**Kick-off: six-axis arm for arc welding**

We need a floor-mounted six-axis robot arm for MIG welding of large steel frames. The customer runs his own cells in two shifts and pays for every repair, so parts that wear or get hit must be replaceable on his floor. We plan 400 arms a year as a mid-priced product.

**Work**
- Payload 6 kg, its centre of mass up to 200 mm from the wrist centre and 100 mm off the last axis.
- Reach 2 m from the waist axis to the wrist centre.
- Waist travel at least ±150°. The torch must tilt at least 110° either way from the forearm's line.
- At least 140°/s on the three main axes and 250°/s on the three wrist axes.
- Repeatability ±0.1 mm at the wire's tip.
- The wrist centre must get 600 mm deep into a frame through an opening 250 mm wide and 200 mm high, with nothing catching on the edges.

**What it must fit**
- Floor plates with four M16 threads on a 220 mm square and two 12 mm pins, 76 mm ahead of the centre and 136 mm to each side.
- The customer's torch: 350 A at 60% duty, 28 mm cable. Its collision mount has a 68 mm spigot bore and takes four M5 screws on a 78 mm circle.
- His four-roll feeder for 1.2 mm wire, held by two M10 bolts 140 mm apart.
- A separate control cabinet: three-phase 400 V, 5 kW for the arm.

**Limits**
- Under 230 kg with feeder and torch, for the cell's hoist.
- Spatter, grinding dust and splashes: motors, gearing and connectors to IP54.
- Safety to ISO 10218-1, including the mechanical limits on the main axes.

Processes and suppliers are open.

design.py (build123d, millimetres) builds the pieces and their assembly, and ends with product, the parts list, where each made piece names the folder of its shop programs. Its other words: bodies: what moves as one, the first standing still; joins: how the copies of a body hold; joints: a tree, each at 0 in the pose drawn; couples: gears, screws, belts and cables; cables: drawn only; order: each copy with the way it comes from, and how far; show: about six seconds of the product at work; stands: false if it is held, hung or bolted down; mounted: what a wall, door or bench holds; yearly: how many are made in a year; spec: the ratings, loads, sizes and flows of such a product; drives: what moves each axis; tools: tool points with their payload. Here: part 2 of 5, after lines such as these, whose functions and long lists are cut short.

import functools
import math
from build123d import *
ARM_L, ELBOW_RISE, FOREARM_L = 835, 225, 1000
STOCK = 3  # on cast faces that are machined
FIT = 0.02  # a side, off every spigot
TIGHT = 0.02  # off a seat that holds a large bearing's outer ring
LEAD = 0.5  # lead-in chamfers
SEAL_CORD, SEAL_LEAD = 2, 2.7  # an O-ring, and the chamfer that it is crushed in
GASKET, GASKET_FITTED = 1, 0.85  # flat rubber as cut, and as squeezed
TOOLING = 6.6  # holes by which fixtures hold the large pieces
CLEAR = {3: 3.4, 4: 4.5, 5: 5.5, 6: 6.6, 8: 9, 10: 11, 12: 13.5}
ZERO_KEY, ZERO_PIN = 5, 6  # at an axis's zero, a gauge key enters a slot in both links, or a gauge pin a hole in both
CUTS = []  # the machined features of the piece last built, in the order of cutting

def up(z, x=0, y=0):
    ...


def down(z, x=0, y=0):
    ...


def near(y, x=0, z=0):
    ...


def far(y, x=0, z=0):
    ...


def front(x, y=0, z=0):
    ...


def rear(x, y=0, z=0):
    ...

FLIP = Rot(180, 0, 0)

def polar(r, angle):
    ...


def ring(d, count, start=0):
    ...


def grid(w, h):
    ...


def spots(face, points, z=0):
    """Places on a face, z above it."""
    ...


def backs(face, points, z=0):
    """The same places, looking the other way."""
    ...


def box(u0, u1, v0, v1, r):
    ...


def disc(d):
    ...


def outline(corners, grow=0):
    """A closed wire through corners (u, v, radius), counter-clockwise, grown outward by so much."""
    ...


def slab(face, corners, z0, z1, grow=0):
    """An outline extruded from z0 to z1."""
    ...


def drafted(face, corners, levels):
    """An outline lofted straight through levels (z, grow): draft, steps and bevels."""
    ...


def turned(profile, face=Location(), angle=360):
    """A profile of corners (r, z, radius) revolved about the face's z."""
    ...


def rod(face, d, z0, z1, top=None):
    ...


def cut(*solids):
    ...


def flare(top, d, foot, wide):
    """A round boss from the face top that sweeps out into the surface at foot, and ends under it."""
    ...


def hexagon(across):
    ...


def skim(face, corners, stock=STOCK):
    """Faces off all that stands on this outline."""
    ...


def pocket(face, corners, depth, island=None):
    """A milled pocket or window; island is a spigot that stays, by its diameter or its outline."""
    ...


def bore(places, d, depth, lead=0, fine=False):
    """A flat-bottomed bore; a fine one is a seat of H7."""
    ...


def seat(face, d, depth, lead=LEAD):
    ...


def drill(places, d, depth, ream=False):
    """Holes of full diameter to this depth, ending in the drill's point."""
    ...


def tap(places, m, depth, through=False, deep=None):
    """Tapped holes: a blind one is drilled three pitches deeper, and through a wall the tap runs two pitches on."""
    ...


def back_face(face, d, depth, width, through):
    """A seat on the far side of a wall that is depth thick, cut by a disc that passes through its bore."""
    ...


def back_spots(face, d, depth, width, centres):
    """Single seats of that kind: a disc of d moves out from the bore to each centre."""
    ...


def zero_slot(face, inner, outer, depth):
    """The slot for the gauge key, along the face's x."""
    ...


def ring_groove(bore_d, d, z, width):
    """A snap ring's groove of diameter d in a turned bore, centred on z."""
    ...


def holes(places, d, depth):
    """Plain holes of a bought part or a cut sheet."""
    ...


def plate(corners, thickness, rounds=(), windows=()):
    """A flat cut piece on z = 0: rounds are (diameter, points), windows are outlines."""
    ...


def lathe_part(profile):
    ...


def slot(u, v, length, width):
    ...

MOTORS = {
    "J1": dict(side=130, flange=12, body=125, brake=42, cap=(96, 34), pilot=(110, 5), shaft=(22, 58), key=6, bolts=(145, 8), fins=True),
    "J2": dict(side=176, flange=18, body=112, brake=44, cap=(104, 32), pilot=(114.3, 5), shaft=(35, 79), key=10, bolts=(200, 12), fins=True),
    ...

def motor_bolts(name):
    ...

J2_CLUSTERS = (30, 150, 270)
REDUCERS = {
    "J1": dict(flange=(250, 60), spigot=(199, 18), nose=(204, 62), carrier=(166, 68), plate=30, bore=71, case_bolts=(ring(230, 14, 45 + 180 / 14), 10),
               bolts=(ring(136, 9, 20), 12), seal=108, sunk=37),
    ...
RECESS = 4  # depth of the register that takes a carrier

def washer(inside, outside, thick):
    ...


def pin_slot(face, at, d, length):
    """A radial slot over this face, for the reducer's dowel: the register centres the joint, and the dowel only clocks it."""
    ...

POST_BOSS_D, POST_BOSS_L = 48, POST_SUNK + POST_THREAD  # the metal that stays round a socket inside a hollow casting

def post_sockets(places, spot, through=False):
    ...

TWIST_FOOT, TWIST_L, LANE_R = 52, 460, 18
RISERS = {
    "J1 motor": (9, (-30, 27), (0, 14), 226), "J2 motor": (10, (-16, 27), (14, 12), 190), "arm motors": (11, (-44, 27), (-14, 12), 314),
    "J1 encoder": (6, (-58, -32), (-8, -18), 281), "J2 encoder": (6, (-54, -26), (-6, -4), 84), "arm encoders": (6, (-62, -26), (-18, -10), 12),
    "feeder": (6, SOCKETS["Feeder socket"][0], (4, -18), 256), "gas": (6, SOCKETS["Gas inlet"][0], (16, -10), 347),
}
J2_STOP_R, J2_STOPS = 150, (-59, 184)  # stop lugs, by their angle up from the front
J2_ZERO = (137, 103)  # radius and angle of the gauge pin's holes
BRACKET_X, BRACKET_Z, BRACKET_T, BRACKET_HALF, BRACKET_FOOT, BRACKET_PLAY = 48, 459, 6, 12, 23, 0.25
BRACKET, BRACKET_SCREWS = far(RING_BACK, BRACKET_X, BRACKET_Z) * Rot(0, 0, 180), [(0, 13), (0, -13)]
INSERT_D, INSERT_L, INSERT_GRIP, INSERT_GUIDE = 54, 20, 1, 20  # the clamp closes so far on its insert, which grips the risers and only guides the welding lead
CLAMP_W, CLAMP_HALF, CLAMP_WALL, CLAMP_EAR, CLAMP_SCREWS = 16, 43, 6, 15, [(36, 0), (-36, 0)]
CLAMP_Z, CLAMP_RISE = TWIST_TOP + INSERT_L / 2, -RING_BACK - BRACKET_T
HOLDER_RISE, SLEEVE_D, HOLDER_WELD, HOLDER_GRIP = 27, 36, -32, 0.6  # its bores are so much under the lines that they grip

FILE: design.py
def make_riser_bracket():
    rise, tip = CLAMP_Z - BRACKET_Z, BRACKET_X + CLAMP_HALF + 2
    low, top = rise - CLAMP_W / 2 - 1, rise + CLAMP_W / 2 + 1
    corners = [(-BRACKET_HALF, -BRACKET_FOOT, 5), (BRACKET_HALF, -BRACKET_FOOT, 5), (BRACKET_HALF, BRACKET_FOOT, 6), (tip, low, 4), (tip, top, 4), (-BRACKET_HALF, top, 12)]
    blank = plate(corners, BRACKET_T, [(CLEAR[6], BRACKET_SCREWS)])
    with BuildPart() as part:
        add(blank)
        tap(spots(up(BRACKET_T, BRACKET_X, rise), CLAMP_SCREWS), 6, BRACKET_T, through=True)
    return part.part


def make_riser_clamp():
    with BuildPart() as part:
        add(slab(Location(), box(-CLAMP_HALF, CLAMP_HALF, -CLAMP_W / 2, CLAMP_W / 2, 4), -CLAMP_RISE, 0))
        cut(rod(near(0), INSERT_D, -CLAMP_W, CLAMP_W))
        holes(spots(Location(), CLAMP_SCREWS), CLEAR[6], CLAMP_RISE)
    return part.part


def make_riser_clamp_cap():
    plan = box(-CLAMP_HALF, CLAMP_HALF, -CLAMP_W / 2, CLAMP_W / 2, 4)
    with BuildPart() as part:
        add(slab(Location(), plan, 0, CLAMP_EAR))
        add(slab(Location(), plan, 0, INSERT_D) & rod(near(0), INSERT_D + 2 * CLAMP_WALL, -CLAMP_W, CLAMP_W))
        cut(rod(near(0), INSERT_D, -CLAMP_W, CLAMP_W))
        holes(spots(up(CLAMP_EAR), CLAMP_SCREWS), CLEAR[6], CLAMP_EAR)
    return part.part


def make_riser_clamp_insert():
    # a collar lies on each side of the clamp; the slits by which the lines go in are left off
    r, collar, end, half = (INSERT_D + INSERT_GRIP) / 2, INSERT_D / 2 + 3, INSERT_L / 2, CLAMP_W / 2
    with BuildPart() as part:
        add(turned([(0, -end), (collar, -end), (collar, -half), (r, -half), (r, half), (collar, half), (collar, end), (0, end)]))
        holes([up(end)], INSERT_GUIDE, INSERT_L)
        for d, _, _, angle in RISERS.values():
            holes([up(end, *polar(LANE_R, angle))], d, INSERT_L)
    return part.part


# ================================================================ lower arm (z runs from shoulder to elbow)
ARM_PARTING, ARM_WALL = -178, 9
# z, half width, outer face, inner face, bevel
ARM_ROWS = [(0, 97, -260, -163, 9), (104, 92, -272, -162, 20), (208, 80, -273, -162, 23), (312, 69, -264, -160, 19), (417, 60, -252, -156, 17),
            (522, 55, -241, -152, 15), (626, 55, -233, -148, 14), (730, 61, -227, -144, 14), (ARM_L, 74, -212, -139, 7)]
SHOULDER_HUB, SHOULDER_FLOOR = -160, -184  # faces of the carrier's seat and of its bolts' heads
ELBOW_HUB, ELBOW_FLOOR = -136, -156
ARM_BUFFER = far(-150, 0, J2_STOP_R)
ARM_DOG, ARM_DOG_TOP = [(42, -68, 5), (42, -112, 5), (56, -120, 5), (69, -88, 5), (62, -68, 5)], -128  # each side has one: its slanted face meets an elbow buffer over its length
ARM_EARTH = near(SHOULDER_FLOOR) * Rot(0, 0, 90) * Pos(52, 0)
J3_ZERO_R = 107  # the gauge pin's holes lie so far under the elbow
PRESSURE_T = 5  # steel plates spread the carrier bolts' preload over the aluminium
ARM_POCKETS = [
    (near(0), [(0, -122, 76), (86, -18, 76), (54, 126, 44), (-54, 126, 44), (-86, -18, 76)]),
    (near(0, 0, ARM_L), [(0, 96, 59), (-69, 12, 59), (-29, -102, 14), (29, -102, 14), (69, 12, 59)]),
    (near(0, 0, ARM_L), box(-95, -14, -50, 90, 12)),  # the harness leaves through the rim
]
TIE_HOLES = spots(near(-190), [(24, 104), (-24, 104)]) + spots(near(-165, 0, ARM_L), [(14, -80), (-14, -80)])  # the sleeve is tied to the lower pair, the welding lead to the upper
CLAMP_HOLES = [(x, z) for z in (198, 258) for x in (-28, 28)]
CAP_SCREWS = ring(104, 3, 30)
CAP_H = 22
ARM_CAP = [(46, 0), (58, 0), (58, CAP_H - 2), (56, CAP_H), (21, CAP_H), (21, 45), (18, 48), (0, 48), (0, CAP_H - 4), (46, CAP_H - 4)]


def arm_section(row, inset=0):
    _, half, outer, inner, bevel = row
    half, outer, inner = half - inset, outer + inset, inner - inset
    edge = half - 0.035 * (ARM_PARTING - outer)
    bevel, soft = bevel - 0.4 * inset, min(bevel, 12) - 0.4 * inset
    return [(edge - bevel, outer, soft), (edge, outer + bevel, soft), (half, ARM_PARTING, 0), (half - 0.035 * (inner - ARM_PARTING), inner, 7 - 0.5 * inset)]


def arm_loft(rows, inset=0):
    sides = [arm_section(row, inset) for row in rows]
    return Solid.make_loft([outline(side + [(-x, y, r) for x, y, r in side[::-1]]).moved(up(row[0])) for row, side in zip(rows, sides)])


def arm_face(z):
    """The outer face's y at this height."""
    (z0, _, y0, *_), (z1, _, y1, *_) = next(pair for pair in zip(ARM_ROWS, ARM_ROWS[1:]) if pair[1][0] >= z)
    return y0 + (y1 - y0) * (z - z0) / (z1 - z0)


@functools.cache
def arm_skin():
    with BuildPart() as part:
        add(arm_loft(ARM_ROWS))
        for row, way in ((ARM_ROWS[0], 1), (ARM_ROWS[-1], -1)):
            half = Face(outline([(0, row[2]), *arm_section(row), (0, row[3])])).moved(up(row[0]))
            add(Solid.revolve(half, 180, Axis((0, 0, row[0]), (0, way, 0))))
        add([rod(far(SHOULDER_HUB), 178, -10, STOCK, 176), rod(far(ELBOW_HUB, 0, ARM_L), 132, -10, STOCK, 130), rod(ARM_BUFFER, 54, -16, STOCK, 50)])
        dog = drafted(near(0, 0, ARM_L), ARM_DOG, [(-ARM_DOG_TOP, -0.3), (-ARM_PARTING, 0.7), (14 - ARM_PARTING, -5)])
        add([dog, dog.mirror(Plane.YZ)])
        # the long shallow panel in the outer face
        panel = [(z, half, arm_face(z)) for z, half in ((290, 29), (375, 28), (460, 26), (545, 24), (630, 22), (700, 20))]
        depths = (-2, 2.5, 2.5, 2.5, 2.5, -1.5)
        cut(Solid.make_loft([outline([(-half - 12, y - 8), (half + 12, y - 8), (half - 3, y + deep, 4), (3 - half, y + deep, 4)]).moved(up(z)) for (z, half, y), deep in zip(panel, depths)]))
    return part.part


@functools.cache
def arm_room():
    """The core: both pockets and the hollow between them."""
    hollow = arm_loft([(88, *ARM_ROWS[1][1:]), *ARM_ROWS[2:-1], (779, 64, -219, -142, 12)], ARM_WALL) - rod(ARM_BUFFER, POST_BOSS_D - 6, -POST_BOSS_L, 0, 64)
    levels = [(2 - SHOULDER_FLOOR, -1), (300, 3)], [(2 - ELBOW_FLOOR, 0), (260, 3)], [(182, 0), (259, 3)]
    return hollow.fuse(*(drafted(face, corners, steps) for (face, corners), steps in zip(ARM_POCKETS, levels)))


@functools.cache
def arm_casting():
    return arm_skin() - arm_room()


def make_lower_arm():
    casting, j2, j3 = arm_casting(), REDUCERS["J2"], REDUCERS["J3"]
    shoulder, elbow = near(SHOULDER_FLOOR), near(ELBOW_FLOOR, 0, ARM_L)
    with BuildPart() as part:
        add(casting)
        drill(TIE_HOLES, TOOLING, 31)
        skim(far(SHOULDER_HUB), box(-90, 90, -90, 90, 0))
        skim(far(ELBOW_HUB, 0, ARM_L), box(-68, 68, -68, 68, 0))
        seat(far(SHOULDER_HUB), j2["carrier"][0], RECESS)
        seat(far(ELBOW_HUB, 0, ARM_L), j3["carrier"][0], RECESS)
        post_sockets([ARM_BUFFER], 56, through=True)
        pin_slot(near(SHOULDER_HUB - RECESS), *j2["dowel"])
        pin_slot(near(ELBOW_HUB - RECESS, 0, ARM_L), *j3["dowel"])
        drill([far(-159, *polar(*J2_ZERO)), far(-141, 0, ARM_L - J3_ZERO_R)], ZERO_PIN, 16, ream=True)
        bore([shoulder * up(4)], 150, 4)
        bore([elbow * up(4)], 117, 4)
        drill(spots(shoulder, j2["bolts"][0]), CLEAR[10], 21)
        drill(spots(elbow, j3["bolts"][0]), CLEAR[8], 17)
        tap([shoulder], 10, 20, through=True)  # grease outlets
        tap([elbow], 10, 16, through=True)
        tap(spots(elbow, CAP_SCREWS), 4, 9.5)
        tap([ARM_EARTH], 5, 10.5)
        tap([near(arm_face(z) - 3, x, z) for x, z in CLAMP_HOLES + [(0, 712)]], 6, 15, through=True)  # for the user's cable clamps
        tap([near(arm_face(162) - 3, 0, 162)], 10, 15, through=True)  # for the wire conduit's hanger
        bore([near(-274, 88, 44)], 20, 36)
    return part.part


def make_shoulder_plate():
    """Lies under one cluster of four bolts."""
    cluster = [tuple((Rot(0, 0, -J2_CLUSTERS[0]) * Pos(*p)).position)[:2] for p in REDUCERS["J2"]["bolts"][0][:4]]
    return plate(box(34.5, 73.5, -20, 20, 9.5), PRESSURE_T, [(CLEAR[10], cluster)])


def make_elbow_ring():
    return plate(box(-45.5, 45.5, -45.5, 45.5, 45.5), PRESSURE_T, [(58, [(0, 0)]), (CLEAR[8], REDUCERS["J3"]["bolts"][0])])


def make_arm_cap():
    with BuildPart() as part:
        add(turned(ARM_CAP))
        drill(spots(up(CAP_H), CAP_SCREWS), CLEAR[4], CAP_H)
        bore(spots(up(CAP_H), CAP_SCREWS), 8, 5)
    return part.part


# ================================================================ elbow housing (origin on J3, x along the forearm)
HUB_R, HUB_LIP, HUB_FACE, HUB_BACK = 90, -126, -108, -52
J3_CASE, J3_MOTOR = near(HUB_FACE), near(HUB_BACK) * Rot(0, 0, -90)
J3_SEAL = (30, 42, 7)  # DIN 3760 lip seal
J3_O_RING, J3_O_RING_FLOOR = 70, MOTORS["J3"]["pilot"][1] + 0.8 * SEAL_CORD  # it lies under the motor's low pilot, and leaves all of its height to centre it
BARREL_R, BARREL_REAR, BARREL_FRONT, ELBOW_WALL = 82.5, 132, 312, 7
BARREL_ROWS = [(BARREL_REAR + 1, 74, 52), (BARREL_REAR + 5, 79, 55), (BARREL_REAR + 14, 82.5, 57), (BARREL_REAR + 34, 84, 59), (240, 83.5, 68), (BARREL_FRONT + STOCK, BARREL_R, 81.5)]  # x, half, corner
ROLL = front(0, 0, ELBOW_RISE)
J4_SEAT, J4_FLANGE, J4_CASE_SCREWS, J4_OUT_SCREWS = 264, (128, 8), ring(120, 12, 15), ring(96, 8, 22.5)  # roll reducer
ROLL_BEARING, ROLL_BEARING_X = (110, 135, 12), 292  # crossed roller bearing RB11012, which alone carries the forearm
ROLL_BEARING_END, PROUD = ROLL_BEARING_X + ROLL_BEARING[2], 0.2  # its rings stand so far proud of their seats, to be clamped
ROLL_RETAINER_D, ROLL_RETAINER_T, ROLL_RETAINER_SCREWS = 153, 4, ring(145, 12, 15)
J4_PITCH, J4_TEETH, J4_CENTRES, J4_MOTOR_ANGLE = 5, (30, 48), 124, -19  # HTD 5M belt
J4_LOBE = ROLL * Rot(0, 0, J4_MOTOR_ANGLE)  # u points at the motor
J4_PAD, J4_BELT_X = 176, 159.5
J4_PLATE_T, J4_PLATE_SLOTS = 6, grid(36, 84)
J4_PLATE = J4_LOBE * up(J4_PAD, J4_CENTRES)
BELT_COVER = J4_LOBE * down(BARREL_REAR)
BELT_COVER_SCREWS = [polar(61, a) for a in (75, 145, -145, -75)] + [(J4_CENTRES + u, side * v) for u, v in ((-22, 43), (31, 33)) for side in (1, -1)]
BELT_COVER_T, GUIDE_D, GUIDE_BORE, GUIDE_L, GUIDE_FLANGE, GUIDE_SCREWS = 3, 50, 46, 196, 8, ring(61, 4, 45)
GUIDE_TUBE = [(GUIDE_BORE / 2 + 1, -8), (GUIDE_D / 2, -8), (GUIDE_D / 2, 0), (36, 0), (36, GUIDE_FLANGE), (GUIDE_D / 2, GUIDE_FLANGE), (GUIDE_D / 2, GUIDE_L), (GUIDE_BORE / 2 + 1, GUIDE_L),
              (GUIDE_BORE / 2, GUIDE_L - 2), (GUIDE_BORE / 2, -6)]
WEB = [(-30, 78, 0), (-30, -40, 0), (52, -78, 0), (170, 40, 50), (258, 60, 26), (300, 160, 0), (300, 200, 0), (150, 200, 0), (126, 112, 45), (10, 104, 0)]
WEB_NEAR = [(-70, -113), (20, -112), (80, -102), (130, -84), (180, -74), (290, -71), (400, -64)]  # flanks, along the slope
WEB_FAR = [(-70, -50), (20, -32), (90, -4), (150, 18), (215, 28), (290, 30), (400, 30)]
SLOPE = Plane((0, 0, 0), (1, 0, 1), (1, 0, -1)).location * up(95)  # seat of the front cover
FRONT_COVER = [(28, 30, 5), (140, -10, 5), (140, 64, 5), (28, 92, 5)]
FRONT_WINDOW = [(40, 40, 8), (128, 8, 8), (128, 54, 8), (40, 76, 8)]
FRONT_SCREWS = [(34, 35), (134, -1), (134, 59), (34, 84)]
GROMMET_AT, GROMMET_D = (53, 60), 16  # the elbow motor's lead leaves here
WRIST_SOCKET = up(113, 88, -33)  # the pad where the forearm's harness plugs in
WRIST_SOCKET_D, WRIST_SOCKET_PITCH = 16, 24  # three connectors with an M16 panel thread; none takes another's plug
J5_SOCKET, WRIST_ENCODER_SOCKET, J6_SOCKET = spots(WRIST_SOCKET, [(0, side * WRIST_SOCKET_PITCH) for side in (1, 0, -1)])
UNDER_WINDOW = [(178, -54, 10), (246, -54, 16), (246, 12, 16), (178, 8, 10)]
SIDE_PAD, SIDE_COVER, SIDE_SCREWS = near(-79, 270, 177), box(-36, 36, -21, 21, 3), grid(62, 31)
COVER_T = 2
GLAND = Plane((206, -92, 114), (0, 0, 1), (-1, -2, 0)).location
GLAND_D, GLAND_CORE, GLAND_DEEP = 48, 40, 48  # its thread, and the hole that is cast under it
PEDESTAL, PEDESTAL_SCREWS = up(148, -14, -62), grid(36, 28)
HUB_TOOLING = backs(near(HUB_BACK + STOCK), [polar(77, angle) for angle in (150, 210, 240, 270)])
LOBE_TOOLING = spots(J4_PLATE * up(STOCK), [(-20, 29), (-20, -29)])  # under the motor's plate
CLAMP_SPOT = front(287, -10, 133)  # under the barrel's mouth, for the user's cable clamp
J3_FILL = rear(-96.5, -76.5)  # grease inlet
J3_BUFFERS = [near(-124, *polar(110, angle)) for angle in (40, 65)]  # one for each end of the range


def lobe_outline(half, reach, radius):
    """The belt chamber: round the roll axis and out to the motor."""
    t = radius * math.tan(math.pi / 8)
    return [(-radius, -t, radius), (-t, -radius, radius), (t, -radius, radius), (t + radius - half, -half, 12), (reach, -half, half - 22), (reach, half, half - 22),
            (t + radius - half, half, 12), (t, radius, radius), (-t, radius, radius), (-radius, t, radius)]


def socket_pad(margin):
    """An outline round the row of wrist sockets, so far from their centres."""
    return box(-margin, margin, -WRIST_SOCKET_PITCH - margin, WRIST_SOCKET_PITCH + margin, margin - 1)


def elbow_web(inset=0):
    """The sloping body between hub and barrel: its side outline, cut to two curved flanks."""
    flanks = [Edge.make_spline([(u, -y - way * inset) for u, y in side]) for side, way in ((WEB_NEAR, 1), (WEB_FAR, -1))]
    ends = [Edge.make_line(flanks[0] @ t, flanks[1] @ t) for t in (0, 1)]
    plan = Solid.extrude(Face(Wire(flanks + ends)).moved(up(-400)), (0, 0, 500)).moved(SLOPE)
    web = (slab(near(0), WEB, -60, 120, -inset) & plan).solid()
    rims = [edge for edge in web.edges() if edge.bounding_box().size.Y < edge.length * 0.7 and edge.center().X > -10 and edge.center().Z < 190
            and not (edge.center().X < 30 and edge.center().Z < 0)]
    return web.fillet(14 - inset, rims)


@functools.cache
def elbow_skin():
    hub = [(0, -HUB_BACK - STOCK), (HUB_R + 4, -HUB_BACK - STOCK, 10), (HUB_R + 9, 92, 30), (HUB_R - 1, -HUB_LIP - 8, 20), (HUB_R - 2, -HUB_LIP, 3), (0, -HUB_LIP)]
    boss = [
        Solid.make_loft([outline(box(-half, half, -half, half, r)).moved(ROLL * up(x)) for x, half, r in BARREL_ROWS], ruled=True),
        turned(hub, near(0)),
        rod(ROLL, 137, BARREL_REAR - STOCK, BARREL_REAR + 3),
        slab(J4_LOBE, box(30, J4_CENTRES + 41, -49, 49, 22), BARREL_REAR - STOCK, J4_PAD + STOCK),
        drafted(SIDE_PAD, box(-40, 38, -25, 27, 5), [(-40, 0), (STOCK, 0)]),
        drafted(SIDE_PAD, box(-34, 2, -33, -20, 3), [(-30, 0), (-1, 0)]),  # rib under the pad
        drafted(SLOPE, FRONT_COVER, [(-11, 0), (0, 1)]),
        flare(GLAND, 60, near(-69, 214, 114), 100),
        drafted(PEDESTAL, box(-27, 27, -23, 23, 8), [(-68, 2), (STOCK, 0)]),
        flare(J3_BUFFERS[0] * up(STOCK), 44, J3_BUFFERS[0] * up(-48), 68),
        rod(J3_BUFFERS[1], 54, -POST_BOSS_L - 3, STOCK - 0.5, 46),
        drafted(WRIST_SOCKET, socket_pad(12.5), [(-10, 0.5), (STOCK, 0)]),
        drafted(near(-118), box(-9, 9, -J3_ZERO_R - 8, -84, 6), [(-22, 1), (0, 0)]),  # lug of the zero hole
    ]
    scoop = drafted(near(-86) * Rot(0, 0, -42) * front(HUB_R + 1), box(-15, 15, -11, 11, 8), [(0, -2), (14, 3)])
    return (elbow_web().fuse(*boss) - scoop).solid()


@functools.cache
def elbow_rooms():
    """The cores: hub bore with the motor's bay, barrel with the belt chamber, and the web's hollow with its windows."""
    hub = turned([(0, -80), (73, -80), (72, -STOCK), (13, -STOCK), (13, 23), (62, 23), (62, 59), (78, 59), (78, 80), (0, 80)], near(HUB_BACK))
    barrel = turned([(0, BARREL_REAR - 4), (54, BARREL_REAR - 4), (54, BARREL_REAR + 12), (BARREL_R - 7, BARREL_REAR + 18, 6), (BARREL_R - 8, J4_SEAT - 21, 6), (52, J4_SEAT - 18),
                     (52, J4_SEAT + STOCK), (61.5, J4_SEAT + STOCK), (61.5, ROLL_BEARING_X + STOCK), (64.5, ROLL_BEARING_X + STOCK), (64.5, ROLL_BEARING_END + STOCK),
                     (74, ROLL_BEARING_END + STOCK), (74, BARREL_FRONT + 4), (0, BARREL_FRONT + 4)], ROLL)
    barrel += slab(J4_LOBE, box(0, J4_CENTRES + 30, -38, 38, 26), BARREL_REAR - 4, J4_PAD - 10)
    hollow = elbow_web(ELBOW_WALL) - [rod(near(0), 2 * HUB_R - 6, -40, 130), rod(ROLL, 2 * BARREL_R - 1, 0, 400), *(rod(at, POST_BOSS_D, -POST_BOSS_L, 0) for at in J3_BUFFERS)]
    hollow = max(hollow.solids(), key=lambda s: s.volume)
    hollow += [slab(SLOPE, FRONT_WINDOW, -18, STOCK), slab(up(0), UNDER_WINDOW, 30, 76), slab(SIDE_PAD, box(-22, 22, -16, 0, 6), -30, STOCK + 1), rod(GLAND, GLAND_CORE, -GLAND_DEEP, 1)]
    return hub, barrel, hollow


@functools.cache
def elbow_casting():
    return elbow_skin().cut(*elbow_rooms())

def make_elbow_housing():
    casting, j3 = elbow_casting(), REDUCERS["J3"]
    mouth, rim = ROLL * up(BARREL_FRONT), ROLL * up(ROLL_BEARING_END - PROUD)
    with BuildPart() as part:
        add(casting)
        drill(HUB_TOOLING, TOOLING, 64)
        drill(LOBE_TOOLING, TOOLING, 15)
        bore([near(HUB_LIP)], j3["flange"][0] + 2, HUB_FACE - HUB_LIP)
        seat(J3_CASE, j3["spigot"][0], j3["spigot"][1] + 4, SEAL_LEAD)
        tap(spots(J3_CASE, j3["case_bolts"][0]), 6, 13)
        post_sockets(J3_BUFFERS, 50, through=True)
        drill([near(-118, 0, -J3_ZERO_R)], ZERO_PIN, 24, ream=True)
        pocket(SIDE_PAD * up(8), box(-48, 48, -33, 23, 6), 8)
        tap(spots(SIDE_PAD, SIDE_SCREWS), 4, 8)
        bore([J3_MOTOR * FLIP * up(STOCK + 1)], 142, STOCK + 1)
        seat(J3_MOTOR * FLIP, MOTORS["J3"]["pilot"][0], MOTORS["J3"]["pilot"][1] + 0.3, 0.3)
        bore([J3_MOTOR * FLIP * up(-MOTORS["J3"]["pilot"][1])], J3_O_RING + 2 * SEAL_CORD, J3_O_RING_FLOOR - MOTORS["J3"]["pilot"][1])
        seat(J3_MOTOR * FLIP * up(-J3_O_RING_FLOOR), J3_SEAL[1], 16 - J3_O_RING_FLOOR)
        bore([J3_MOTOR * FLIP * up(-16)], 33, 5)
        tap(backs(J3_MOTOR, motor_bolts("J3")), 8, 13, deep=16)
        skim(mouth, box(-84, 84, -84, 84, 0))
        zero_slot(mouth * Rot(0, 0, 180), BARREL_R - 4, BARREL_R + 5, 8)
        bore([mouth], ROLL_RETAINER_D + 1, BARREL_FRONT - ROLL_BEARING_END + PROUD)
        seat(rim, ROLL_BEARING[1] + FIT, ROLL_BEARING[2] - PROUD)
        tap(spots(rim, ROLL_RETAINER_SCREWS), 4, 9.5)
        bore([ROLL * up(ROLL_BEARING_X)], J4_FLANGE[0] + 1, ROLL_BEARING_X - J4_SEAT)
        seat(ROLL * up(J4_SEAT), 110, 20)
        tap(spots(ROLL * up(J4_SEAT), J4_CASE_SCREWS), 4, 9.5)
        bore([CLAMP_SPOT * up(8)], 13, 8)
        tap([CLAMP_SPOT], 5, 6, through=True)
        skim(J4_PLATE, box(-33, 44, -58, 58, 0))
        bore([J4_PLATE * down(-10)], 58, 15)
        tap(spots(J4_PLATE, J4_PLATE_SLOTS), 5, 10)
        skim(BELT_COVER, box(-70, J4_CENTRES + 44, -70, 70, 0))
        tap(spots(BELT_COVER, BELT_COVER_SCREWS), 4, 9)
        skim(PEDESTAL, box(-30, 30, -26, 26, 0))
        tap(spots(PEDESTAL, PEDESTAL_SCREWS), 6, 14)
        pocket(WRIST_SOCKET * up(5), socket_pad(15), 5)
        tap([J5_SOCKET, WRIST_ENCODER_SOCKET, J6_SOCKET], WRIST_SOCKET_D, 13, through=True)
        tap([J3_FILL * up(2)], 10, 12, deep=36)
        tap(spots(SLOPE, FRONT_SCREWS), 4, 15, through=True)
        tap([GLAND], GLAND_D, 15, deep=GLAND_DEEP)
    return part.part


def make_elbow_front_cover():
    u, v = GROMMET_AT  # a slit to the edge lets the lead in with its plug on
    return plate(FRONT_COVER, COVER_T, [(CLEAR[4], FRONT_SCREWS), (GROMMET_D, [GROMMET_AT])], [box(0, u, v - 4.75, v + 4.75, 0)])


def make_grommet():
    r, t = GROMMET_D / 2, COVER_T
    return lathe_part([(4.6, -3), (r - 0.5, -3), (r + 1.5, 0), (r, 0), (r, t), (r + 2.5, t), (r + 2.5, t + 2, 1), (4.6, t + 2)])


WRIST_PLUG_L = 52


def make_wrist_plug():
    """A keyed plug, moulded onto its lead."""
    return lathe_part([(0, 6), (5.95, 6), (5.95, 16), (8.5, 16), (8.5, 28), (7.5, 30), (6.5, WRIST_PLUG_L), (0, WRIST_PLUG_L)])


def make_elbow_side_cover():
    return plate(SIDE_COVER, COVER_T, [(CLEAR[4], SIDE_SCREWS)])


def make_belt_cover():
    return plate(lobe_outline(48, J4_CENTRES + 40, 67), BELT_COVER_T, [(CLEAR[4], BELT_COVER_SCREWS + GUIDE_SCREWS), (GUIDE_D + 0.4, [(0, 0)])])


def make_conduit_gland():
    with BuildPart() as part:
        r = (SLEEVE_D - HOLDER_GRIP) / 2
        add(turned([(r, -12), (GLAND_D / 2 - 1, -12), (GLAND_D / 2, -11), (GLAND_D / 2, 0), (27, 0), (27, 22), (24, 28), (r, 28)]))
        add(slab(Location(), hexagon(55), 4, 17) - rod(Location(), 50, 0, 20))
    return part.part


def make_guide_tube():
    # keeps the torch cable off the fast wave generator
    with BuildPart() as part:
        add(turned(GUIDE_TUBE))
        tap(spots(down(0), GUIDE_SCREWS), 4, GUIDE_FLANGE, through=True)
    return part.part


# The roll axis's large-bore strain wave reducer, size 32, a set without an output bearing: seat on z = 0, output up
J4_OUT, J4_OUT_D, J4_OUT_THREAD, J4_IN, J4_IN_SCREWS = 22, 108, 12, -95, ring(59, 6)
J4_BEARING, J4_BEARING_Z, J4_REAR, J4_HOUSING_SCREWS = (65, 85, 10), -89, -22, ring(100, 6)  # ball bearing 61813 takes the belt's pull and the wave generator's thrust
J4_SNAP_RING, J4_GROOVE_W = (86.8, 2.8, 2), 2.2  # snap ring SB 85 shuts that bearing in against the housing's shoulder
J4_SHOULDER, J4_SNAP_Z, J4_MOUTH = J4_BEARING_Z + J4_BEARING[2], J4_BEARING_Z - J4_SNAP_RING[2], -94
J4_HOUSING = [(43, J4_MOUTH), (46 - LEAD, J4_MOUTH), (46, J4_MOUTH + LEAD), (46, J4_REAR - 6), (54, J4_REAR - 6), (54, J4_REAR), (40.5, J4_REAR), (40, J4_REAR - LEAD), (40, J4_SHOULDER),
              ((J4_BEARING[1] - TIGHT) / 2, J4_SHOULDER), ((J4_BEARING[1] - TIGHT) / 2, J4_MOUTH + LEAD)]


def make_j4_input_housing():
    with BuildPart() as part:
        add(turned(J4_HOUSING))
        ring_groove(J4_BEARING[1], J4_SNAP_RING[0], J4_SNAP_Z + J4_SNAP_RING[2] / 2, J4_GROOVE_W)
        drill(spots(up(J4_REAR), J4_HOUSING_SCREWS), CLEAR[4], 6)
    return part.part


def make_j4_reducer_case():
    flange, thick = J4_FLANGE
    with BuildPart() as part:
        add(turned([(32.05, J4_REAR - 3), (40 - FIT, J4_REAR - 3), (40 - FIT, J4_REAR), (54, J4_REAR), (55 - FIT, -21), (55 - FIT, 0), (flange / 2, 0), (flange / 2, thick), (42, thick), (42, -18), (32.05, -18)]))
        holes(spots(up(thick), J4_CASE_SCREWS), CLEAR[4], thick)
        holes(spots(down(J4_REAR), J4_HOUSING_SCREWS), 4, 9)
    return part.part


def make_j4_flexspline():
    r, under = J4_OUT_D / 2 - FIT, J4_FLANGE[1] + 1
    with BuildPart() as part:
        add(turned([(40.8, -16), (41.6, -16), (41.6, under), (r, under), (r, J4_OUT - LEAD), (r - LEAD, J4_OUT), (32.05, J4_OUT), (32.05, under + 1), (40.8, under + 1)]))
        holes(spots(up(J4_OUT), J4_OUT_SCREWS), 6, J4_OUT_THREAD)
        holes([up(J4_OUT, *NECK_DOWEL_AT)], ROLL_DOWEL[0], ROLL_DOWEL_SUNK + 1)
    return part.part


# The hub lies between reducer and neck, and is the roll bearing's journal
HUB_REAR, HUB_FRONT, HUB_SHOULDER = J4_SEAT + J4_OUT, ROLL_BEARING_END + RECESS, 117
ROLL_HUB = [(35, HUB_REAR), (J4_OUT_D / 2, HUB_REAR), (J4_OUT_D / 2, HUB_REAR - 3 + LEAD), (J4_OUT_D / 2 + LEAD, HUB_REAR - 3), (HUB_SHOULDER / 2, HUB_REAR - 3), (HUB_SHOULDER / 2, ROLL_BEARING_X),
            (ROLL_BEARING[0] / 2, ROLL_BEARING_X), (ROLL_BEARING[0] / 2, ROLL_BEARING_END - PROUD), (ROLL_BEARING[0] / 2 - FIT, ROLL_BEARING_END), (ROLL_BEARING[0] / 2 - FIT, HUB_FRONT - LEAD),
            (ROLL_BEARING[0] / 2 - LEAD, HUB_FRONT), (35, HUB_FRONT)]
ROLL_RETAINER = box(63.5, ROLL_RETAINER_D / 2, 0, ROLL_RETAINER_T, 0)


def make_roll_hub():
    with BuildPart() as part:
        add(turned(ROLL_HUB))
        drill(spots(up(HUB_FRONT), J4_OUT_SCREWS + [NECK_DOWEL_AT]), CLEAR[6], HUB_FRONT - HUB_REAR)
    return part.part


def make_roll_retainer():
    with BuildPart() as part:
        add(turned(ROLL_RETAINER))
        drill(spots(up(ROLL_RETAINER_T), ROLL_RETAINER_SCREWS), CLEAR[4], ROLL_RETAINER_T)
    return part.part


def make_j4_wave_generator():
    with BuildPart() as part:
        add(turned([(27, J4_IN), (32 - FIT, J4_IN), (32 - FIT, -90), (32.5, -89.5), (32.5, -79), (35, -79), (35, -76), (32 - FIT, -76), (32 - FIT, -15), (40.5, -15), (40.5, -5), (32, -5), (32, J4_OUT - 1), (27, J4_OUT - 1)]))
        holes(spots(down(J4_IN), J4_IN_SCREWS), 3, 12)
    return part.part


def motor_plate(name, corners, slots, size, thick):
    """Carries a belt's motor; it slides on slots to tension the belt."""
    m = MOTORS[name]
    blank = plate(corners, thick, [(m["pilot"][0] + 0.3, [(0, 0)])], [slot(u, v, CLEAR[size] + 4, CLEAR[size]) for u, v in slots])
    with BuildPart() as part:
        add(blank)
        tap(spots(up(thick), motor_bolts(name)), m["bolts"][1], thick, through=True)
    return part.part


def make_j4_motor_plate():
    return motor_plate("J4", box(-30, 32, -49, 49, 5), J4_PLATE_SLOTS, 5, J4_PLATE_T)


# Timing pulleys: grooves of the HTD 3M and 5M belts
GROOVE = {3: (2, 1.2, 0.38), 5: (3, 2.1, 0.57)}  # width, depth, and the pitch line's height over the rim
BELT_W, PULLEY_W = 9, 10
FLANGE_T, FLANGE_SEAT, FLANGE_GRIP = 1.5, 11.5, 0.05  # on the wrist's long belts each pulley has a second flange, pressed on


def rim_radius(pitch, teeth):
    return round(pitch * teeth / (2 * math.pi) - GROOVE[pitch][2], 2)


def grooves(face, pitch, teeth):
    """Belt grooves, open toward this face."""
    width, depth, _ = GROOVE[pitch]
    root = rim_radius(pitch, teeth) - depth
    CUTS.append(dict(kind="grooves", at=[face], teeth=teeth, width=width, root=root, rim=root + depth, depth=PULLEY_W))
    cut(*(slab(face * Rot(0, 0, 360 * k / teeth), box(root, root + depth + width, -width / 2, width / 2, width / 2), -PULLEY_W, 0) for k in range(teeth)))


def small_pulley_profile(pitch, teeth, d, hub):
    """Teeth from z = 0, then the flange and the hub; the wrist's pulleys have the second flange's seat under the teeth."""
    r, w, low = rim_radius(pitch, teeth), PULLEY_W, -FLANGE_T * (pitch == 3)
    neck = [(FLANGE_SEAT / 2 - 0.2, low), (FLANGE_SEAT / 2, low + 0.2), (FLANGE_SEAT / 2, 0)] if low else []
    return [(d / 2 + 0.3, low), *neck, (r, 0), (r, w), (r + 2, w), (r + 2, w + hub), (d / 2 + 0.3, w + hub), (d / 2, w + hub - 0.3), (d / 2, low + 0.3)]


def flange_profile(teeth, seat_d=FLANGE_SEAT):
    return box((seat_d - FLANGE_GRIP) / 2, rim_radius(3, teeth) + 1.5, 0, FLANGE_T, 0)


SMALL_PULLEYS = {"J4": (5, 30, 14, 8, 4), "J5": (3, 24, 8, 5.5, 3), "J6": (3, 18, 8, 5.5, 3)}  # pitch, teeth, bore, hub, set screw


def set_screw_place(name):
    pitch, teeth, _, hub, _ = SMALL_PULLEYS[name]
    return front(rim_radius(pitch, teeth) + 2, 0, PULLEY_W + hub / 2)


def small_pulley(name):
    pitch, teeth, d, hub, size = SMALL_PULLEYS[name]
    with BuildPart() as part:
        add(turned(small_pulley_profile(pitch, teeth, d, hub)))
        grooves(down(0), pitch, teeth)
        tap([set_screw_place(name)], size, rim_radius(pitch, teeth) + 2 - d / 2 + 0.5, through=True)
    return part.part


def make_j4_motor_pulley():
    return small_pulley("J4")


J4_RIM = rim_radius(J4_PITCH, J4_TEETH[1])
J4_PULLEY_FLOOR = J4_SEAT + J4_IN - J4_BELT_X + PULLEY_W / 2  # it lies on the end of the wave generator's shaft
J4_PULLEY_END = J4_PULLEY_FLOOR + J4_BEARING_Z - J4_IN - 0.1  # its hub shuts the bearing's inner ring in
J4_PULLEY = [(26, -2), (J4_RIM + 2.5, -2), (J4_RIM + 2.5, 0), (J4_RIM, 0), (J4_RIM, PULLEY_W), (35, PULLEY_W), (35, J4_PULLEY_END), (33.5, J4_PULLEY_END), (32, J4_PULLEY_END - 1.5),
             (32, J4_PULLEY_FLOOR), (26, J4_PULLEY_FLOOR)]


def make_j4_pulley():
    with BuildPart() as part:
        add(turned(J4_PULLEY))
        grooves(up(PULLEY_W), J4_PITCH, J4_TEETH[1])
        drill(spots(down(-2), J4_IN_SCREWS), CLEAR[3], J4_PULLEY_FLOOR + 2)
    return part.part


def belt(pitch, teeth, centres):
    """A closed belt round a pulley at the origin and one at x = centres; its teeth are left off."""
    r0, r1 = (rim_radius(pitch, count) for count in teeth)
    lean = 90 - math.degrees(math.asin((r0 - r1) / centres))

    def loop(grow):
        a, b = (lambda angle: Vector(*polar(r0 + grow, angle))), (lambda angle: Vector(*polar(r1 + grow, angle)) + Vector(centres, 0))
        return Wire([Edge.make_three_point_arc(a(lean), a(180), a(-lean)), Edge.make_line(a(-lean), b(-lean)), Edge.make_three_point_arc(b(-lean), b(0), b(lean)), Edge.make_line(b(lean), a(lean))])

    with BuildPart() as part:
        extrude(Face(loop(0.2 * pitch + 0.7), [loop(0.02)]), amount=BELT_W / 2, both=True)
    return part.part


# ================================================================ wire feeder
TRAY_REAR, TRAY_FRONT, TRAY_NEAR, TRAY_FAR, TRAY_T, TRAY_TOP = -168, 40, -93, 70, 5, 186
TRAY_Z = PEDESTAL.position.Z
HOOD_T, HOOD_TOP, HOOD_LOW = 1.5, 286, 166
FEEDER_BOLTS, FEEDER_SLOT = [(-148, 37), (-8, 37)], 26  # M10, 140 apart
FEED_MOTOR, FEED_MOTOR_SCREWS = near(7, -136, ELBOW_RISE), [(0, 28), (0, -28)]
VALVE, VALVE_SCREWS = up(TRAY_Z + TRAY_T + 6, 24, -54) * Rot(0, 0, 90), [(17, 0), (-17, 0)]
SOCKET_STEM, SOCKET_LOCK = 13, up(ELBOW_RISE + 13, -12)  # a set screw locks the torch socket
HOOD_SCREWS = [(-150, 175), (24, 175)]
HOOD_WINDOWS = [box(-157, -88, 198, 258, 10), box(-58, 10, 204, 258, 10), box(-81, -65, 191, 214, 4)]
HOOD_LIP = (-42, -89)
HOOD_FLAP = [(HOOD_LIP[1], 190), (-80, 190), (-80, 236), (-60, 261), (HOOD_LIP[0], 261)]
ROLLS = [(x, ELBOW_RISE + side * 15.1) for x in (-84, -42) for side in (1, -1)]


def channel(y0, y1, z_web, z_tip, thick, x0, x1):
    """A bent channel along x, by its outside sizes; the inside radius is one thickness."""
    way = math.copysign(thick, z_tip - z_web)
    corners = [(y0, z_tip), (y0, z_web, 2 * thick), (y1, z_web, 2 * thick), (y1, z_tip), (y1 - thick, z_tip), (y1 - thick, z_web + way, thick), (y0 + thick, z_web + way, thick), (y0 + thick, z_tip)]
    return slab(front(0), corners if way > 0 else corners[::-1], x0, x1)


def make_feeder_tray():
    floor = TRAY_Z + TRAY_T
    with BuildPart() as part:
        add(channel(TRAY_NEAR, TRAY_FAR, TRAY_Z, TRAY_TOP, TRAY_T, TRAY_REAR, TRAY_FRONT))
        drill(spots(PEDESTAL, PEDESTAL_SCREWS, TRAY_T), CLEAR[6], TRAY_T + 1)
        cut(*(slab(Location(), slot(x, y, FEEDER_SLOT, CLEAR[10]), TRAY_Z, floor) for x, y in FEEDER_BOLTS))
        tap(spots(near(TRAY_NEAR), HOOD_SCREWS) + backs(near(TRAY_FAR), HOOD_SCREWS), 4, TRAY_T, through=True)
    return part.part


def make_feeder_hood():
    y0, y1, t = TRAY_NEAR - HOOD_T, TRAY_FAR + HOOD_T, HOOD_T
    lip = [(TRAY_FRONT, HOOD_TOP - t), (TRAY_FRONT + t, HOOD_TOP - t, t), (TRAY_FRONT + t, HOOD_TOP - 4), (TRAY_FRONT + 2 * t, HOOD_TOP - 4), (TRAY_FRONT + 2 * t, HOOD_TOP, 2 * t), (TRAY_FRONT, HOOD_TOP)]
    flap = HOOD_FLAP + [(y, HOOD_TOP - 4) for y in HOOD_LIP]
    with BuildPart() as part:
        add(channel(y0, y1, HOOD_TOP, HOOD_LOW, t, TRAY_REAR, TRAY_FRONT))
        add([slab(near(0), lip, -HOOD_LIP[0], -HOOD_LIP[1]), slab(front(0), flap, TRAY_FRONT + t, TRAY_FRONT + 2 * t)])
        cut(*(slab(near(y0), window, -t, 0) for window in HOOD_WINDOWS))
        holes(spots(near(y0), HOOD_SCREWS) + backs(near(y1), HOOD_SCREWS), CLEAR[4], t)
    return part.part


def make_feeder_body():
    floor, z = TRAY_Z + TRAY_T, ELBOW_RISE
    with BuildPart() as part:
        add([slab(Location(), box(-162, 36, -34, 59, 6), floor, floor + 6), slab(Location(), box(12, 36, -76, -28, 4), floor, floor + 6), slab(near(0), box(-164, -6, floor + 6, z + 49, 8), -22, -7)])
        add([slab(near(0), box(x0, x1, z - 13, z + 13, 2), -7, 10) for x0, x1 in ((-110, -102), (-67, -59), (-22, -6))])  # wire guides
        add([rod(near(0, x, z + 39), 14, -7, 12) for x, _ in ROLLS[::2]])  # pressure knobs
        add(slab(front(0), [(-38, z + 27), (30, z + 27), (30, floor + 6), (59, floor + 6), (59, z + 56, 6), (-38, z + 56, 3)], 28, 36))  # front guard
        holes(spots(up(floor + 6), FEEDER_BOLTS), CLEAR[10], 6)
        holes(backs(FEED_MOTOR, FEED_MOTOR_SCREWS, -15), CLEAR[5], 15)
        holes(spots(VALVE, VALVE_SCREWS), 4, 6)
        holes(spots(near(7), ROLLS), 8, 12)
        holes([ROLL * up(-6)], 12, SOCKET_STEM + 1)
        holes([SOCKET_LOCK], 5, 8)
        cut(rod(ROLL, 4, -145, 0))
    return part.part


def make_feeder_motor():
    """The gear motor, behind the rolls; the wire passes through its gear case."""
    with BuildPart() as part:
        add([slab(Location(), box(-25, 25, -38, 38, 8), 0, 24), turned([(0, 24), (33, 24), (33, 84, 5), (17, 84), (17, 92, 2), (0, 92)])])
        cut(rod(front(0, 0, 7), 4, -26, 26))
        holes(backs(Location(), FEED_MOTOR_SCREWS), 5, 12)
    return part.part


def make_feed_roll():
    """A grooved roll on its axle."""
    return lathe_part([(0, -10), (4, -10), (4, 0), (14.8, 0), (14.8, 6.6), (14.5, 7), (14.8, 7.4), (14.8, 13), (8, 13), (8, 18, 1), (0, 18)])


def make_torch_socket():
    return lathe_part([(2, -SOCKET_STEM), (6, -SOCKET_STEM), (6, 0), (13, 0), (13, 14), (18, 14), (18, 26), (12, 26), (12, 38), (16, 38), (16, 50), (2, 50)])


def make_gas_valve():
    with BuildPart() as part:
        add([slab(Location(), box(-22, 22, -9, 9, 2), 0, 3), slab(Location(), box(-12, 12, -9, 9, 2), 3, 40), rod(Location(), 22, 40, 82), rod(near(0, 0, 26), 12, -18, 11)])
        holes(spots(up(3), VALVE_SCREWS), CLEAR[4], 3)
    return part.part


# ================================================================ neck and fork (origin on the roll axis, above J3)
NECK_REAR, NECK_FRONT, NECK_R, NECK_TIP_R, NECK_WALL = 314, 535, 69, 73, 6
NECK_SEAM = 0.3  # stays open, so that the fork's screws clamp on its spigot's face
NECK_SEAT, ACCESS_HOLE_D = 332, 11.5  # the root screws' seat, and the holes that let them and their key through
FORK_SPIGOT, FORK_BORE, FORK_SEAT = 110, 44, 569
FORK_LOW, FORK_HIGH, FORK_HIGH_SEAT, FORK_SCREW_R = (0, 180, 250, 290), (70, 110), 554, 31  # the two upper screws seat inside the motor room
FORK_SCREWS = [polar(FORK_SCREW_R, angle) for angle in FORK_LOW + FORK_HIGH]
KEY_HOLE, KEY_HOLES = 11, spots(front(716), FORK_SCREWS[4:])  # their key passes through the bridge's end
ROLL_DOWEL, ROLL_DOWEL_SUNK, NECK_DOWEL_AT = (6, 35), 7, (48, 0)  # from the reducer through the hub into the neck
FORK_DOWEL, FORK_DOWEL_AT = (6, 16), (0, -44)
NECK_FLOOR = HUB_FRONT + 0.5  # the neck's spigot bears on the roll bearing's inner ring, and stays clear of the hub's end
# The torch cable runs inside the liner, the wrist motors' leads outside it. Two saddles hold liner and leads still in the guide tube; the fork turns round the liner's end
LINER_D, LINER_WALL, LINER_REAR, LINER_FRONT = 34, 2, 116, 574
SADDLE_T, SADDLE_X, SADDLE_GRIP, SADDLE_GAP, LEADS_ANGLE = 10, (128, 314), 0.45, 57, 270  # the leads lie tight, side by side, in its gap of so many degrees, opposite their hole in the neck
LEAD_HOLE, LEAD_HOLE_D = (0, 43), 18  # the wrist motors' leads pass with their plugs on


@functools.cache
def neck_skin():
    a, b = NECK_REAR - STOCK, NECK_FRONT + STOCK
    with BuildPart() as part:
        add(turned([(0, a - 3), (81, a - 3), (81, a + 12, 6), (NECK_R, a + 36, 60), (NECK_R, b - 34, 50), (NECK_TIP_R, b - 13, 5), (NECK_TIP_R, b + 3), (0, b + 3)], front(0)))
        add(drafted(near(0), box(a - 2, b + 2, -90, 90, 0), [(-90, -2), (0, 0), (90, -2)]), mode=Mode.INTERSECT)  # draft
        spigot = ROLL_BEARING_END - STOCK
        add(rod(front(0), HUB_SHOULDER + 2 * STOCK, spigot - 3, a + 3) & drafted(near(0), box(spigot - 1.5, b, -90, 90, 0), [(-90, -2), (0, 0), (90, -2)]))
        cut(*(drafted(face, box(-9, 6, -7, 7, 3), [(-4, -1), (10, 2)]) for face in (near(-70, NECK_FRONT - 20), far(70, NECK_FRONT - 20))))
    return part.part


def neck_room():
    r, a, b = NECK_R - NECK_WALL, NECK_SEAT + 2, NECK_FRONT - 20
    return turned([(0, ROLL_BEARING_END - 41), (32, ROLL_BEARING_END - 40), (32, a), (r + 2, a, 5), (r, a + 20, 20), (r, b, 6), (19, b), (19, NECK_FRONT + 40), (0, NECK_FRONT + 41)], front(0))


@functools.cache
def neck_casting():
    return neck_skin() - neck_room()


def make_neck():
    casting, root, tip = neck_casting(), rear(ROLL_BEARING_END), front(NECK_FRONT - NECK_SEAM)
    with BuildPart() as part:
        add(casting)
        skim(root, box(-63, 63, -63, 63, 0), STOCK + 2)
        pocket(root, disc(204), NECK_REAR - ROLL_BEARING_END, island=HUB_SHOULDER)
        seat(root, ROLL_BEARING[0], NECK_FLOOR - ROLL_BEARING_END)
        bore([rear(NECK_FLOOR)], 70, NECK_SEAT + 3 - NECK_FLOOR)
        back_face(root, 108, NECK_SEAT - ROLL_BEARING_END, 4, 70)
        drill(spots(rear(NECK_FLOOR), J4_OUT_SCREWS), CLEAR[6], NECK_SEAT + 1 - NECK_FLOOR)
        pin_slot(front(NECK_FLOOR), NECK_DOWEL_AT, ROLL_DOWEL[0], 12)
        zero_slot(rear(NECK_REAR) * Rot(0, 0, 180), BARREL_R - 5, BARREL_R + 4, 8)
        skim(tip, box(-74, 74, -74, 74, 0), STOCK + 2 + NECK_SEAM)
        seat(tip, FORK_SPIGOT, RECESS - NECK_SEAM)
        inner = front(NECK_FRONT - RECESS)
        bore([inner], FORK_BORE, 17)
        drill(spots(inner, J4_OUT_SCREWS), ACCESS_HOLE_D, 17)
        drill(spots(inner, [LEAD_HOLE]), LEAD_HOLE_D, 17)
        drill(spots(inner, [FORK_DOWEL_AT]), FORK_DOWEL[0], FORK_DOWEL[1] / 2 + 1, ream=True)
        tap(spots(inner, FORK_SCREWS), 6, 16, through=True)
    return part.part


def make_liner():
    return washer(LINER_D - 2 * LINER_WALL, LINER_D, LINER_FRONT - LINER_REAR)


def make_liner_saddle():
    inner, outer = LINER_D / 2 - SADDLE_GRIP, GUIDE_BORE / 2 + SADDLE_GRIP
    with BuildPart() as part:
        with BuildSketch():
            Circle(outer)
            Circle(inner, mode=Mode.SUBTRACT)
            Polygon((0, 0), polar(2 * outer, -SADDLE_GAP / 2), polar(2 * outer, SADDLE_GAP / 2), align=None, mode=Mode.SUBTRACT)
        extrude(amount=SADDLE_T)
    return part.part


def make_liner_bush():
    r, length = FORK_BORE / 2 + 0.02, 28
    return lathe_part([(LINER_D / 2 + 1.5, 0), (r, 0), (r, length - LEAD), (r - LEAD, length), (LINER_D / 2 + 0.5, length), (LINER_D / 2 + 0.5, 1)])


TIP_R = 50
PRONG = [(563, -57, 8), (685, -41, 150), (795, -31, 300), (FOREARM_L + 46, -54, TIP_R), (FOREARM_L + 53.5, 46, TIP_R), (841, 66, 400), (705, 75, 300), (597, 75, 18), (549, 46, 10), (543, 18, 10)]
COVER_SCREWS = [(557, 41), (569, -48), (687, -34), (695, 68), (835, -27), (839, 59), (FOREARM_L + 25, -35), (FOREARM_L + 25, 35)]
FORK_FACE, PRONG_FLOOR, SLOT_ROOT, SLOT_TIP, ROOF_Z, BRIDGE_END = 78, 71, 45, 64.5, 18, 707
MOTOR_Z, J5_MOTOR_X, J6_MOTOR_X = 44, 662, 617  # the wrist motors lie across the bridge
WRIST_PLATE_T, WRIST_PLATE_SLOTS = 4, [(-29, -12), (29, -12), (-29, 2), (29, 2)]
PLUG_WINDOW = box(-72, -42, -16, 12, 6)  # beside each motor, to reach the other's plugs
BELT_Y = 86
J5_PLATE, J6_PLATE = near(-PRONG_FLOOR, J5_MOTOR_X, MOTOR_Z), near(PRONG_FLOOR, J6_MOTOR_X, MOTOR_Z) * Rot(0, 180, 0)
J5_CASE_SCREWS, J5_OUT_SCREWS = ring(70, 8, 22.5), ring(27, 6, 30)
SUPPORT_BEARING, SUPPORT_Y = (60, 78, 10), 67  # ball bearing 61812
CHAMBER = [(579, -40, 6), (673, -24, 40), (701, -21, 40), (795, -22, 200), (847, -19, 40), (943, -34, 8), (943, 44, 8), (847, 48, 40), (795, 58, 60), (709, 57, 10), (686, 58, 3), (684, 68, 3), (595, 68, 8), (571, 44, 10)]  # belt chamber
FORK_TOOLING = [face(side * y, x, z) for face, side in ((near, -1), (far, 1)) for x, y, z in ((604, SLOT_ROOT + 7, 4), (745, SLOT_ROOT + 7, 30), (925, PRONG_FLOOR + 1.5, 34))]  # plugged afterwards


@functools.cache
def fork_skin():
    half, root = FORK_FACE + STOCK, NECK_FRONT - RECESS - STOCK - 1
    with BuildPart() as part:
        add(drafted(near(0), PRONG, [(-half, 0), (0, 2.5), (half, 0)]))
        add(turned([(0, root - 2), (72, root - 2), (72, NECK_FRONT + 8, 4), (52, FORK_SEAT - 2), (0, FORK_SEAT - 2)], front(0))
            & drafted(near(0), box(root, 600, -90, 90, 0), [(-90, -2), (0, 0), (90, -2)]))
        for way in (1, -1):
            cut(drafted(near(0), CHAMBER, sorted([(way * (PRONG_FLOOR + 1.5), -0.5), (way * (half + 1), 0)])))
            cut(drafted(near(0), [(585, -34, 6), (673, -19, 30), (775, -16, 8), (775, 50, 8), (717, 50, 8), (717, 12, 10), (585, 12, 6)], sorted([(way * (SLOT_ROOT + 7), -1), (way * half, 0)])))
    return part.part


@functools.cache
def fork_rooms():
    """The cores: the slot between the prongs, and the motor room in the bridge above it."""
    plan = [(FORK_SEAT + 2, -SLOT_ROOT, 8), (775, -SLOT_ROOT, 150), (885, -SLOT_TIP, 150), (1110, -SLOT_TIP, 0)]
    plan += [(x, -y, r) for x, y, r in plan[::-1]]
    side = [(FORK_SEAT - 10, -90, 0), (1085, -90, 0), (1085, 105, 0), (BRIDGE_END + 30, 105, 0), (BRIDGE_END, ROOF_Z, 12), (FORK_SEAT - 10, ROOF_Z, 0)]
    gap = slab(Location(), plan, -120, 120) & drafted(near(0), side, [(-70, -1.5), (0, 0), (70, -1.5)])
    low, high = MOTOR_Z - 21, MOTOR_Z + 26
    room = slab(near(0), [(J6_MOTOR_X - 35, low, 4), (J5_MOTOR_X + 35, low, 4), (J5_MOTOR_X + 35, high, 4), (J6_MOTOR_X - 23, high, 4), (J6_MOTOR_X - 35, high - 14, 4)], -63, 63)
    room += [drafted(face, box(-23, 23, -21, 22, 4), [(-10, 0), (30, -1)]) for face in (J5_PLATE, J6_PLATE)]
    room += slab(near(0), [(FORK_HIGH_SEAT + 2, low, 2), (600, low, 0), (600, 54, 0), (576, 54, 4), (FORK_HIGH_SEAT + 2, 43, 4)], -20, 20) - rod(front(0), FORK_BORE + 7, 550, 579)
    room += slab(near(0), box(598, 680, high - 6, high + 2, 3), -4, 24)  # way for the bend motor's leads
    return gap, room


@functools.cache
def fork_casting():
    return fork_skin().cut(*fork_rooms())

def make_fork():
    casting, root = fork_casting(), rear(NECK_FRONT - RECESS)
    j5, j6 = near(-FORK_FACE, FOREARM_L), far(FORK_FACE, FOREARM_L)
    with BuildPart() as part:
        add(casting)
        drill(FORK_TOOLING, TOOLING, 10)
        skim(near(-FORK_FACE), box(539, 1056, -62, 80, 0))
        zero_slot(j5, TIP_R - 2, TIP_R + 6, 15)
        bore([j5], 80, FORK_FACE - PRONG_FLOOR)
        seat(near(-PRONG_FLOOR, FOREARM_L), 62, 8)
        tap(spots(near(-PRONG_FLOOR, FOREARM_L), J5_CASE_SCREWS), 3, 7, through=True)
        skim(far(FORK_FACE), box(539, 1056, -80, 62, 0))
        seat(j6, SUPPORT_BEARING[1] - TIGHT, FORK_FACE - SUPPORT_Y + 0.5)  # the reducer alone places the wrist along its axis
        bore([far(SUPPORT_Y - 0.5, FOREARM_L)], 73, 3.5)
        for face in (J5_PLATE, J6_PLATE):
            pocket(face * up(FORK_FACE - PRONG_FLOOR), [(-40, -23, 4), (40, -23, 4), (40, 11, 4), (24, 11, 2), (24, 23, 4), (-24, 23, 4), (-24, 11, 2), (-40, 11, 4)], FORK_FACE - PRONG_FLOOR)
            pocket(face * up(FORK_FACE - PRONG_FLOOR), PLUG_WINDOW, 16)
            tap(spots(face, WRIST_PLATE_SLOTS), 4, 8, through=True)
        tap(spots(near(-FORK_FACE), COVER_SCREWS) + backs(near(FORK_FACE), COVER_SCREWS), 4, 8.5, deep=10.5)
        skim(root, box(-74, 74, -74, 74, 0), STOCK + 2)
        pocket(root, disc(192), RECESS, island=FORK_SPIGOT - 0.2)
        bore([root], FORK_BORE, FORK_SEAT - NECK_FRONT + RECESS + 6)
        face = front(NECK_FRONT - RECESS)
        for angles, seat_x in ((FORK_LOW, FORK_SEAT), (FORK_HIGH, FORK_HIGH_SEAT)):
            drill(backs(face, [polar(FORK_SCREW_R, angle) for angle in angles]), CLEAR[6], seat_x - NECK_FRONT + RECESS + 1)
            back_spots(root, 40, seat_x - NECK_FRONT + RECESS, 4, [polar(16.5, -angle) for angle in angles])
        drill(backs(face, [LEAD_HOLE]), LEAD_HOLE_D, 42)
        drill(backs(face, [FORK_DOWEL_AT]), FORK_DOWEL[0] + FIT, FORK_DOWEL[1] / 2 + 1, ream=True)
        drill(KEY_HOLES, KEY_HOLE, 23)
        tap([front(560) * Rot(0, 0, 255) * front(61)], 5, 11)  # for the user's cable clamp
        tap([near(-70, FOREARM_L) * Rot(0, 0, -26) * front(TIP_R + 1)], 4, 6)  # for the zero gauge's clamp screw
    return part.part


COVER_H, COVER_WALL, COVER_SEAT, PLATEAU_H = 22, 4, 12, 29
PLATEAU = [(568, -51, 6), (657, -39, 6), (777, 66, 6), (705, 70, 200), (599, 70, 14), (554, 43, 8), (548, 18, 8)]
STRIPES = [((580, -20), 80), ((602, -20), 96), ((625, -20), 104)]  # start and length
STRIPE_ANGLE, RAMP = 40, [(645, -33), (772, 61)]


@functools.cache
def cover_skin():
    """The near side cover, its rim on z = 0 with stock under it."""
    (x0, z0), (x1, z1) = RAMP
    with BuildPart() as part:
        add(drafted(Location(), PRONG, [(-2, 0.2), (15, -0.8), (19.5, -2.5), (COVER_H, -7)]))
        add(drafted(Location(), PLATEAU, [(17, 1.5), (PLATEAU_H - 1.5, -1), (PLATEAU_H, -3)]))
        add(Solid.make_loft([outline([(x0 - 5, z0 + inset), (x0 + run, z0 + 0.12 * run + inset), (x1 + run, z1 - 0.12 * run - inset), (x1 - 10, z1 - inset)]).moved(up(z))
                             for z, run, inset in ((COVER_H - 1, 75, 0), (PLATEAU_H - 2, 12, 2))], ruled=True))
        cut(*(drafted(up(PLATEAU_H, *start) * Rot(0, 0, STRIPE_ANGLE), box(0, length, -3, 3, 2.5), [(-2, -1), (1, 0.8)]) for start, length in STRIPES))
    return part.part


@functools.cache
def cover_room():
    """Its inside, less the screw bosses."""
    room = drafted(Location(), PRONG, [(-3, -COVER_WALL - 0.5), (16, -COVER_WALL - 1.5), (COVER_H - COVER_WALL, -COVER_WALL - 4)])
    room += drafted(Location(), PLATEAU, [(15, -5), (PLATEAU_H - 6, -7)])
    return room - [rod(Pos(*p), 11, -4, PLATEAU_H, 13) for p in COVER_SCREWS]


@functools.cache
def cover_casting():
    return cover_skin() - cover_room()


def side_cover(hand):
    casting = cover_casting() if hand > 0 else cover_casting().mirror(Plane.XZ)
    points = [(x, hand * z) for x, z in COVER_SCREWS]
    with BuildPart() as part:
        add(casting)
        skim(down(0), box(539, 1056, -80, 80, 0), 2)
        drill(backs(Location(), points), CLEAR[4], COVER_SEAT + 1)
        bore(spots(up(PLATEAU_H), points), 8, PLATEAU_H - COVER_SEAT)
        if hand > 0:  # room over the bend reducer's pulley
            bore([down(COVER_H - COVER_WALL - 1, FOREARM_L)], 32, 2.2)
    return part.part


def make_near_cover():
    return side_cover(1)


def make_far_cover():
    return side_cover(-1)


def make_cover_gasket():
    with BuildPart() as part:
        add(slab(Location(), PRONG, 0, GASKET, 0.2))
        cut(slab(Location(), PRONG, 0, GASKET, -COVER_WALL - 1) - [rod(Pos(*p), 11, -1, 2) for p in COVER_SCREWS])
        holes(spots(up(GASKET), COVER_SCREWS), CLEAR[4], GASKET)
    return part.part


def make_wrist_motor_plate():
    return motor_plate("Wrist", [(-37, -22, 3), (37, -22, 3), (37, 9, 3), (21.5, 9, 2), (21.5, 22, 3), (-21.5, 22, 3), (-21.5, 9, 2), (-37, 9, 3)], WRIST_PLATE_SLOTS, 4, WRIST_PLATE_T)


def make_j5_pulley():
    return small_pulley("J5")


def make_j5_pulley_flange():
    return lathe_part(flange_profile(SMALL_PULLEYS["J5"][1]))


def make_j6_motor_pulley_flange():
    return lathe_part(flange_profile(SMALL_PULLEYS["J6"][1]))
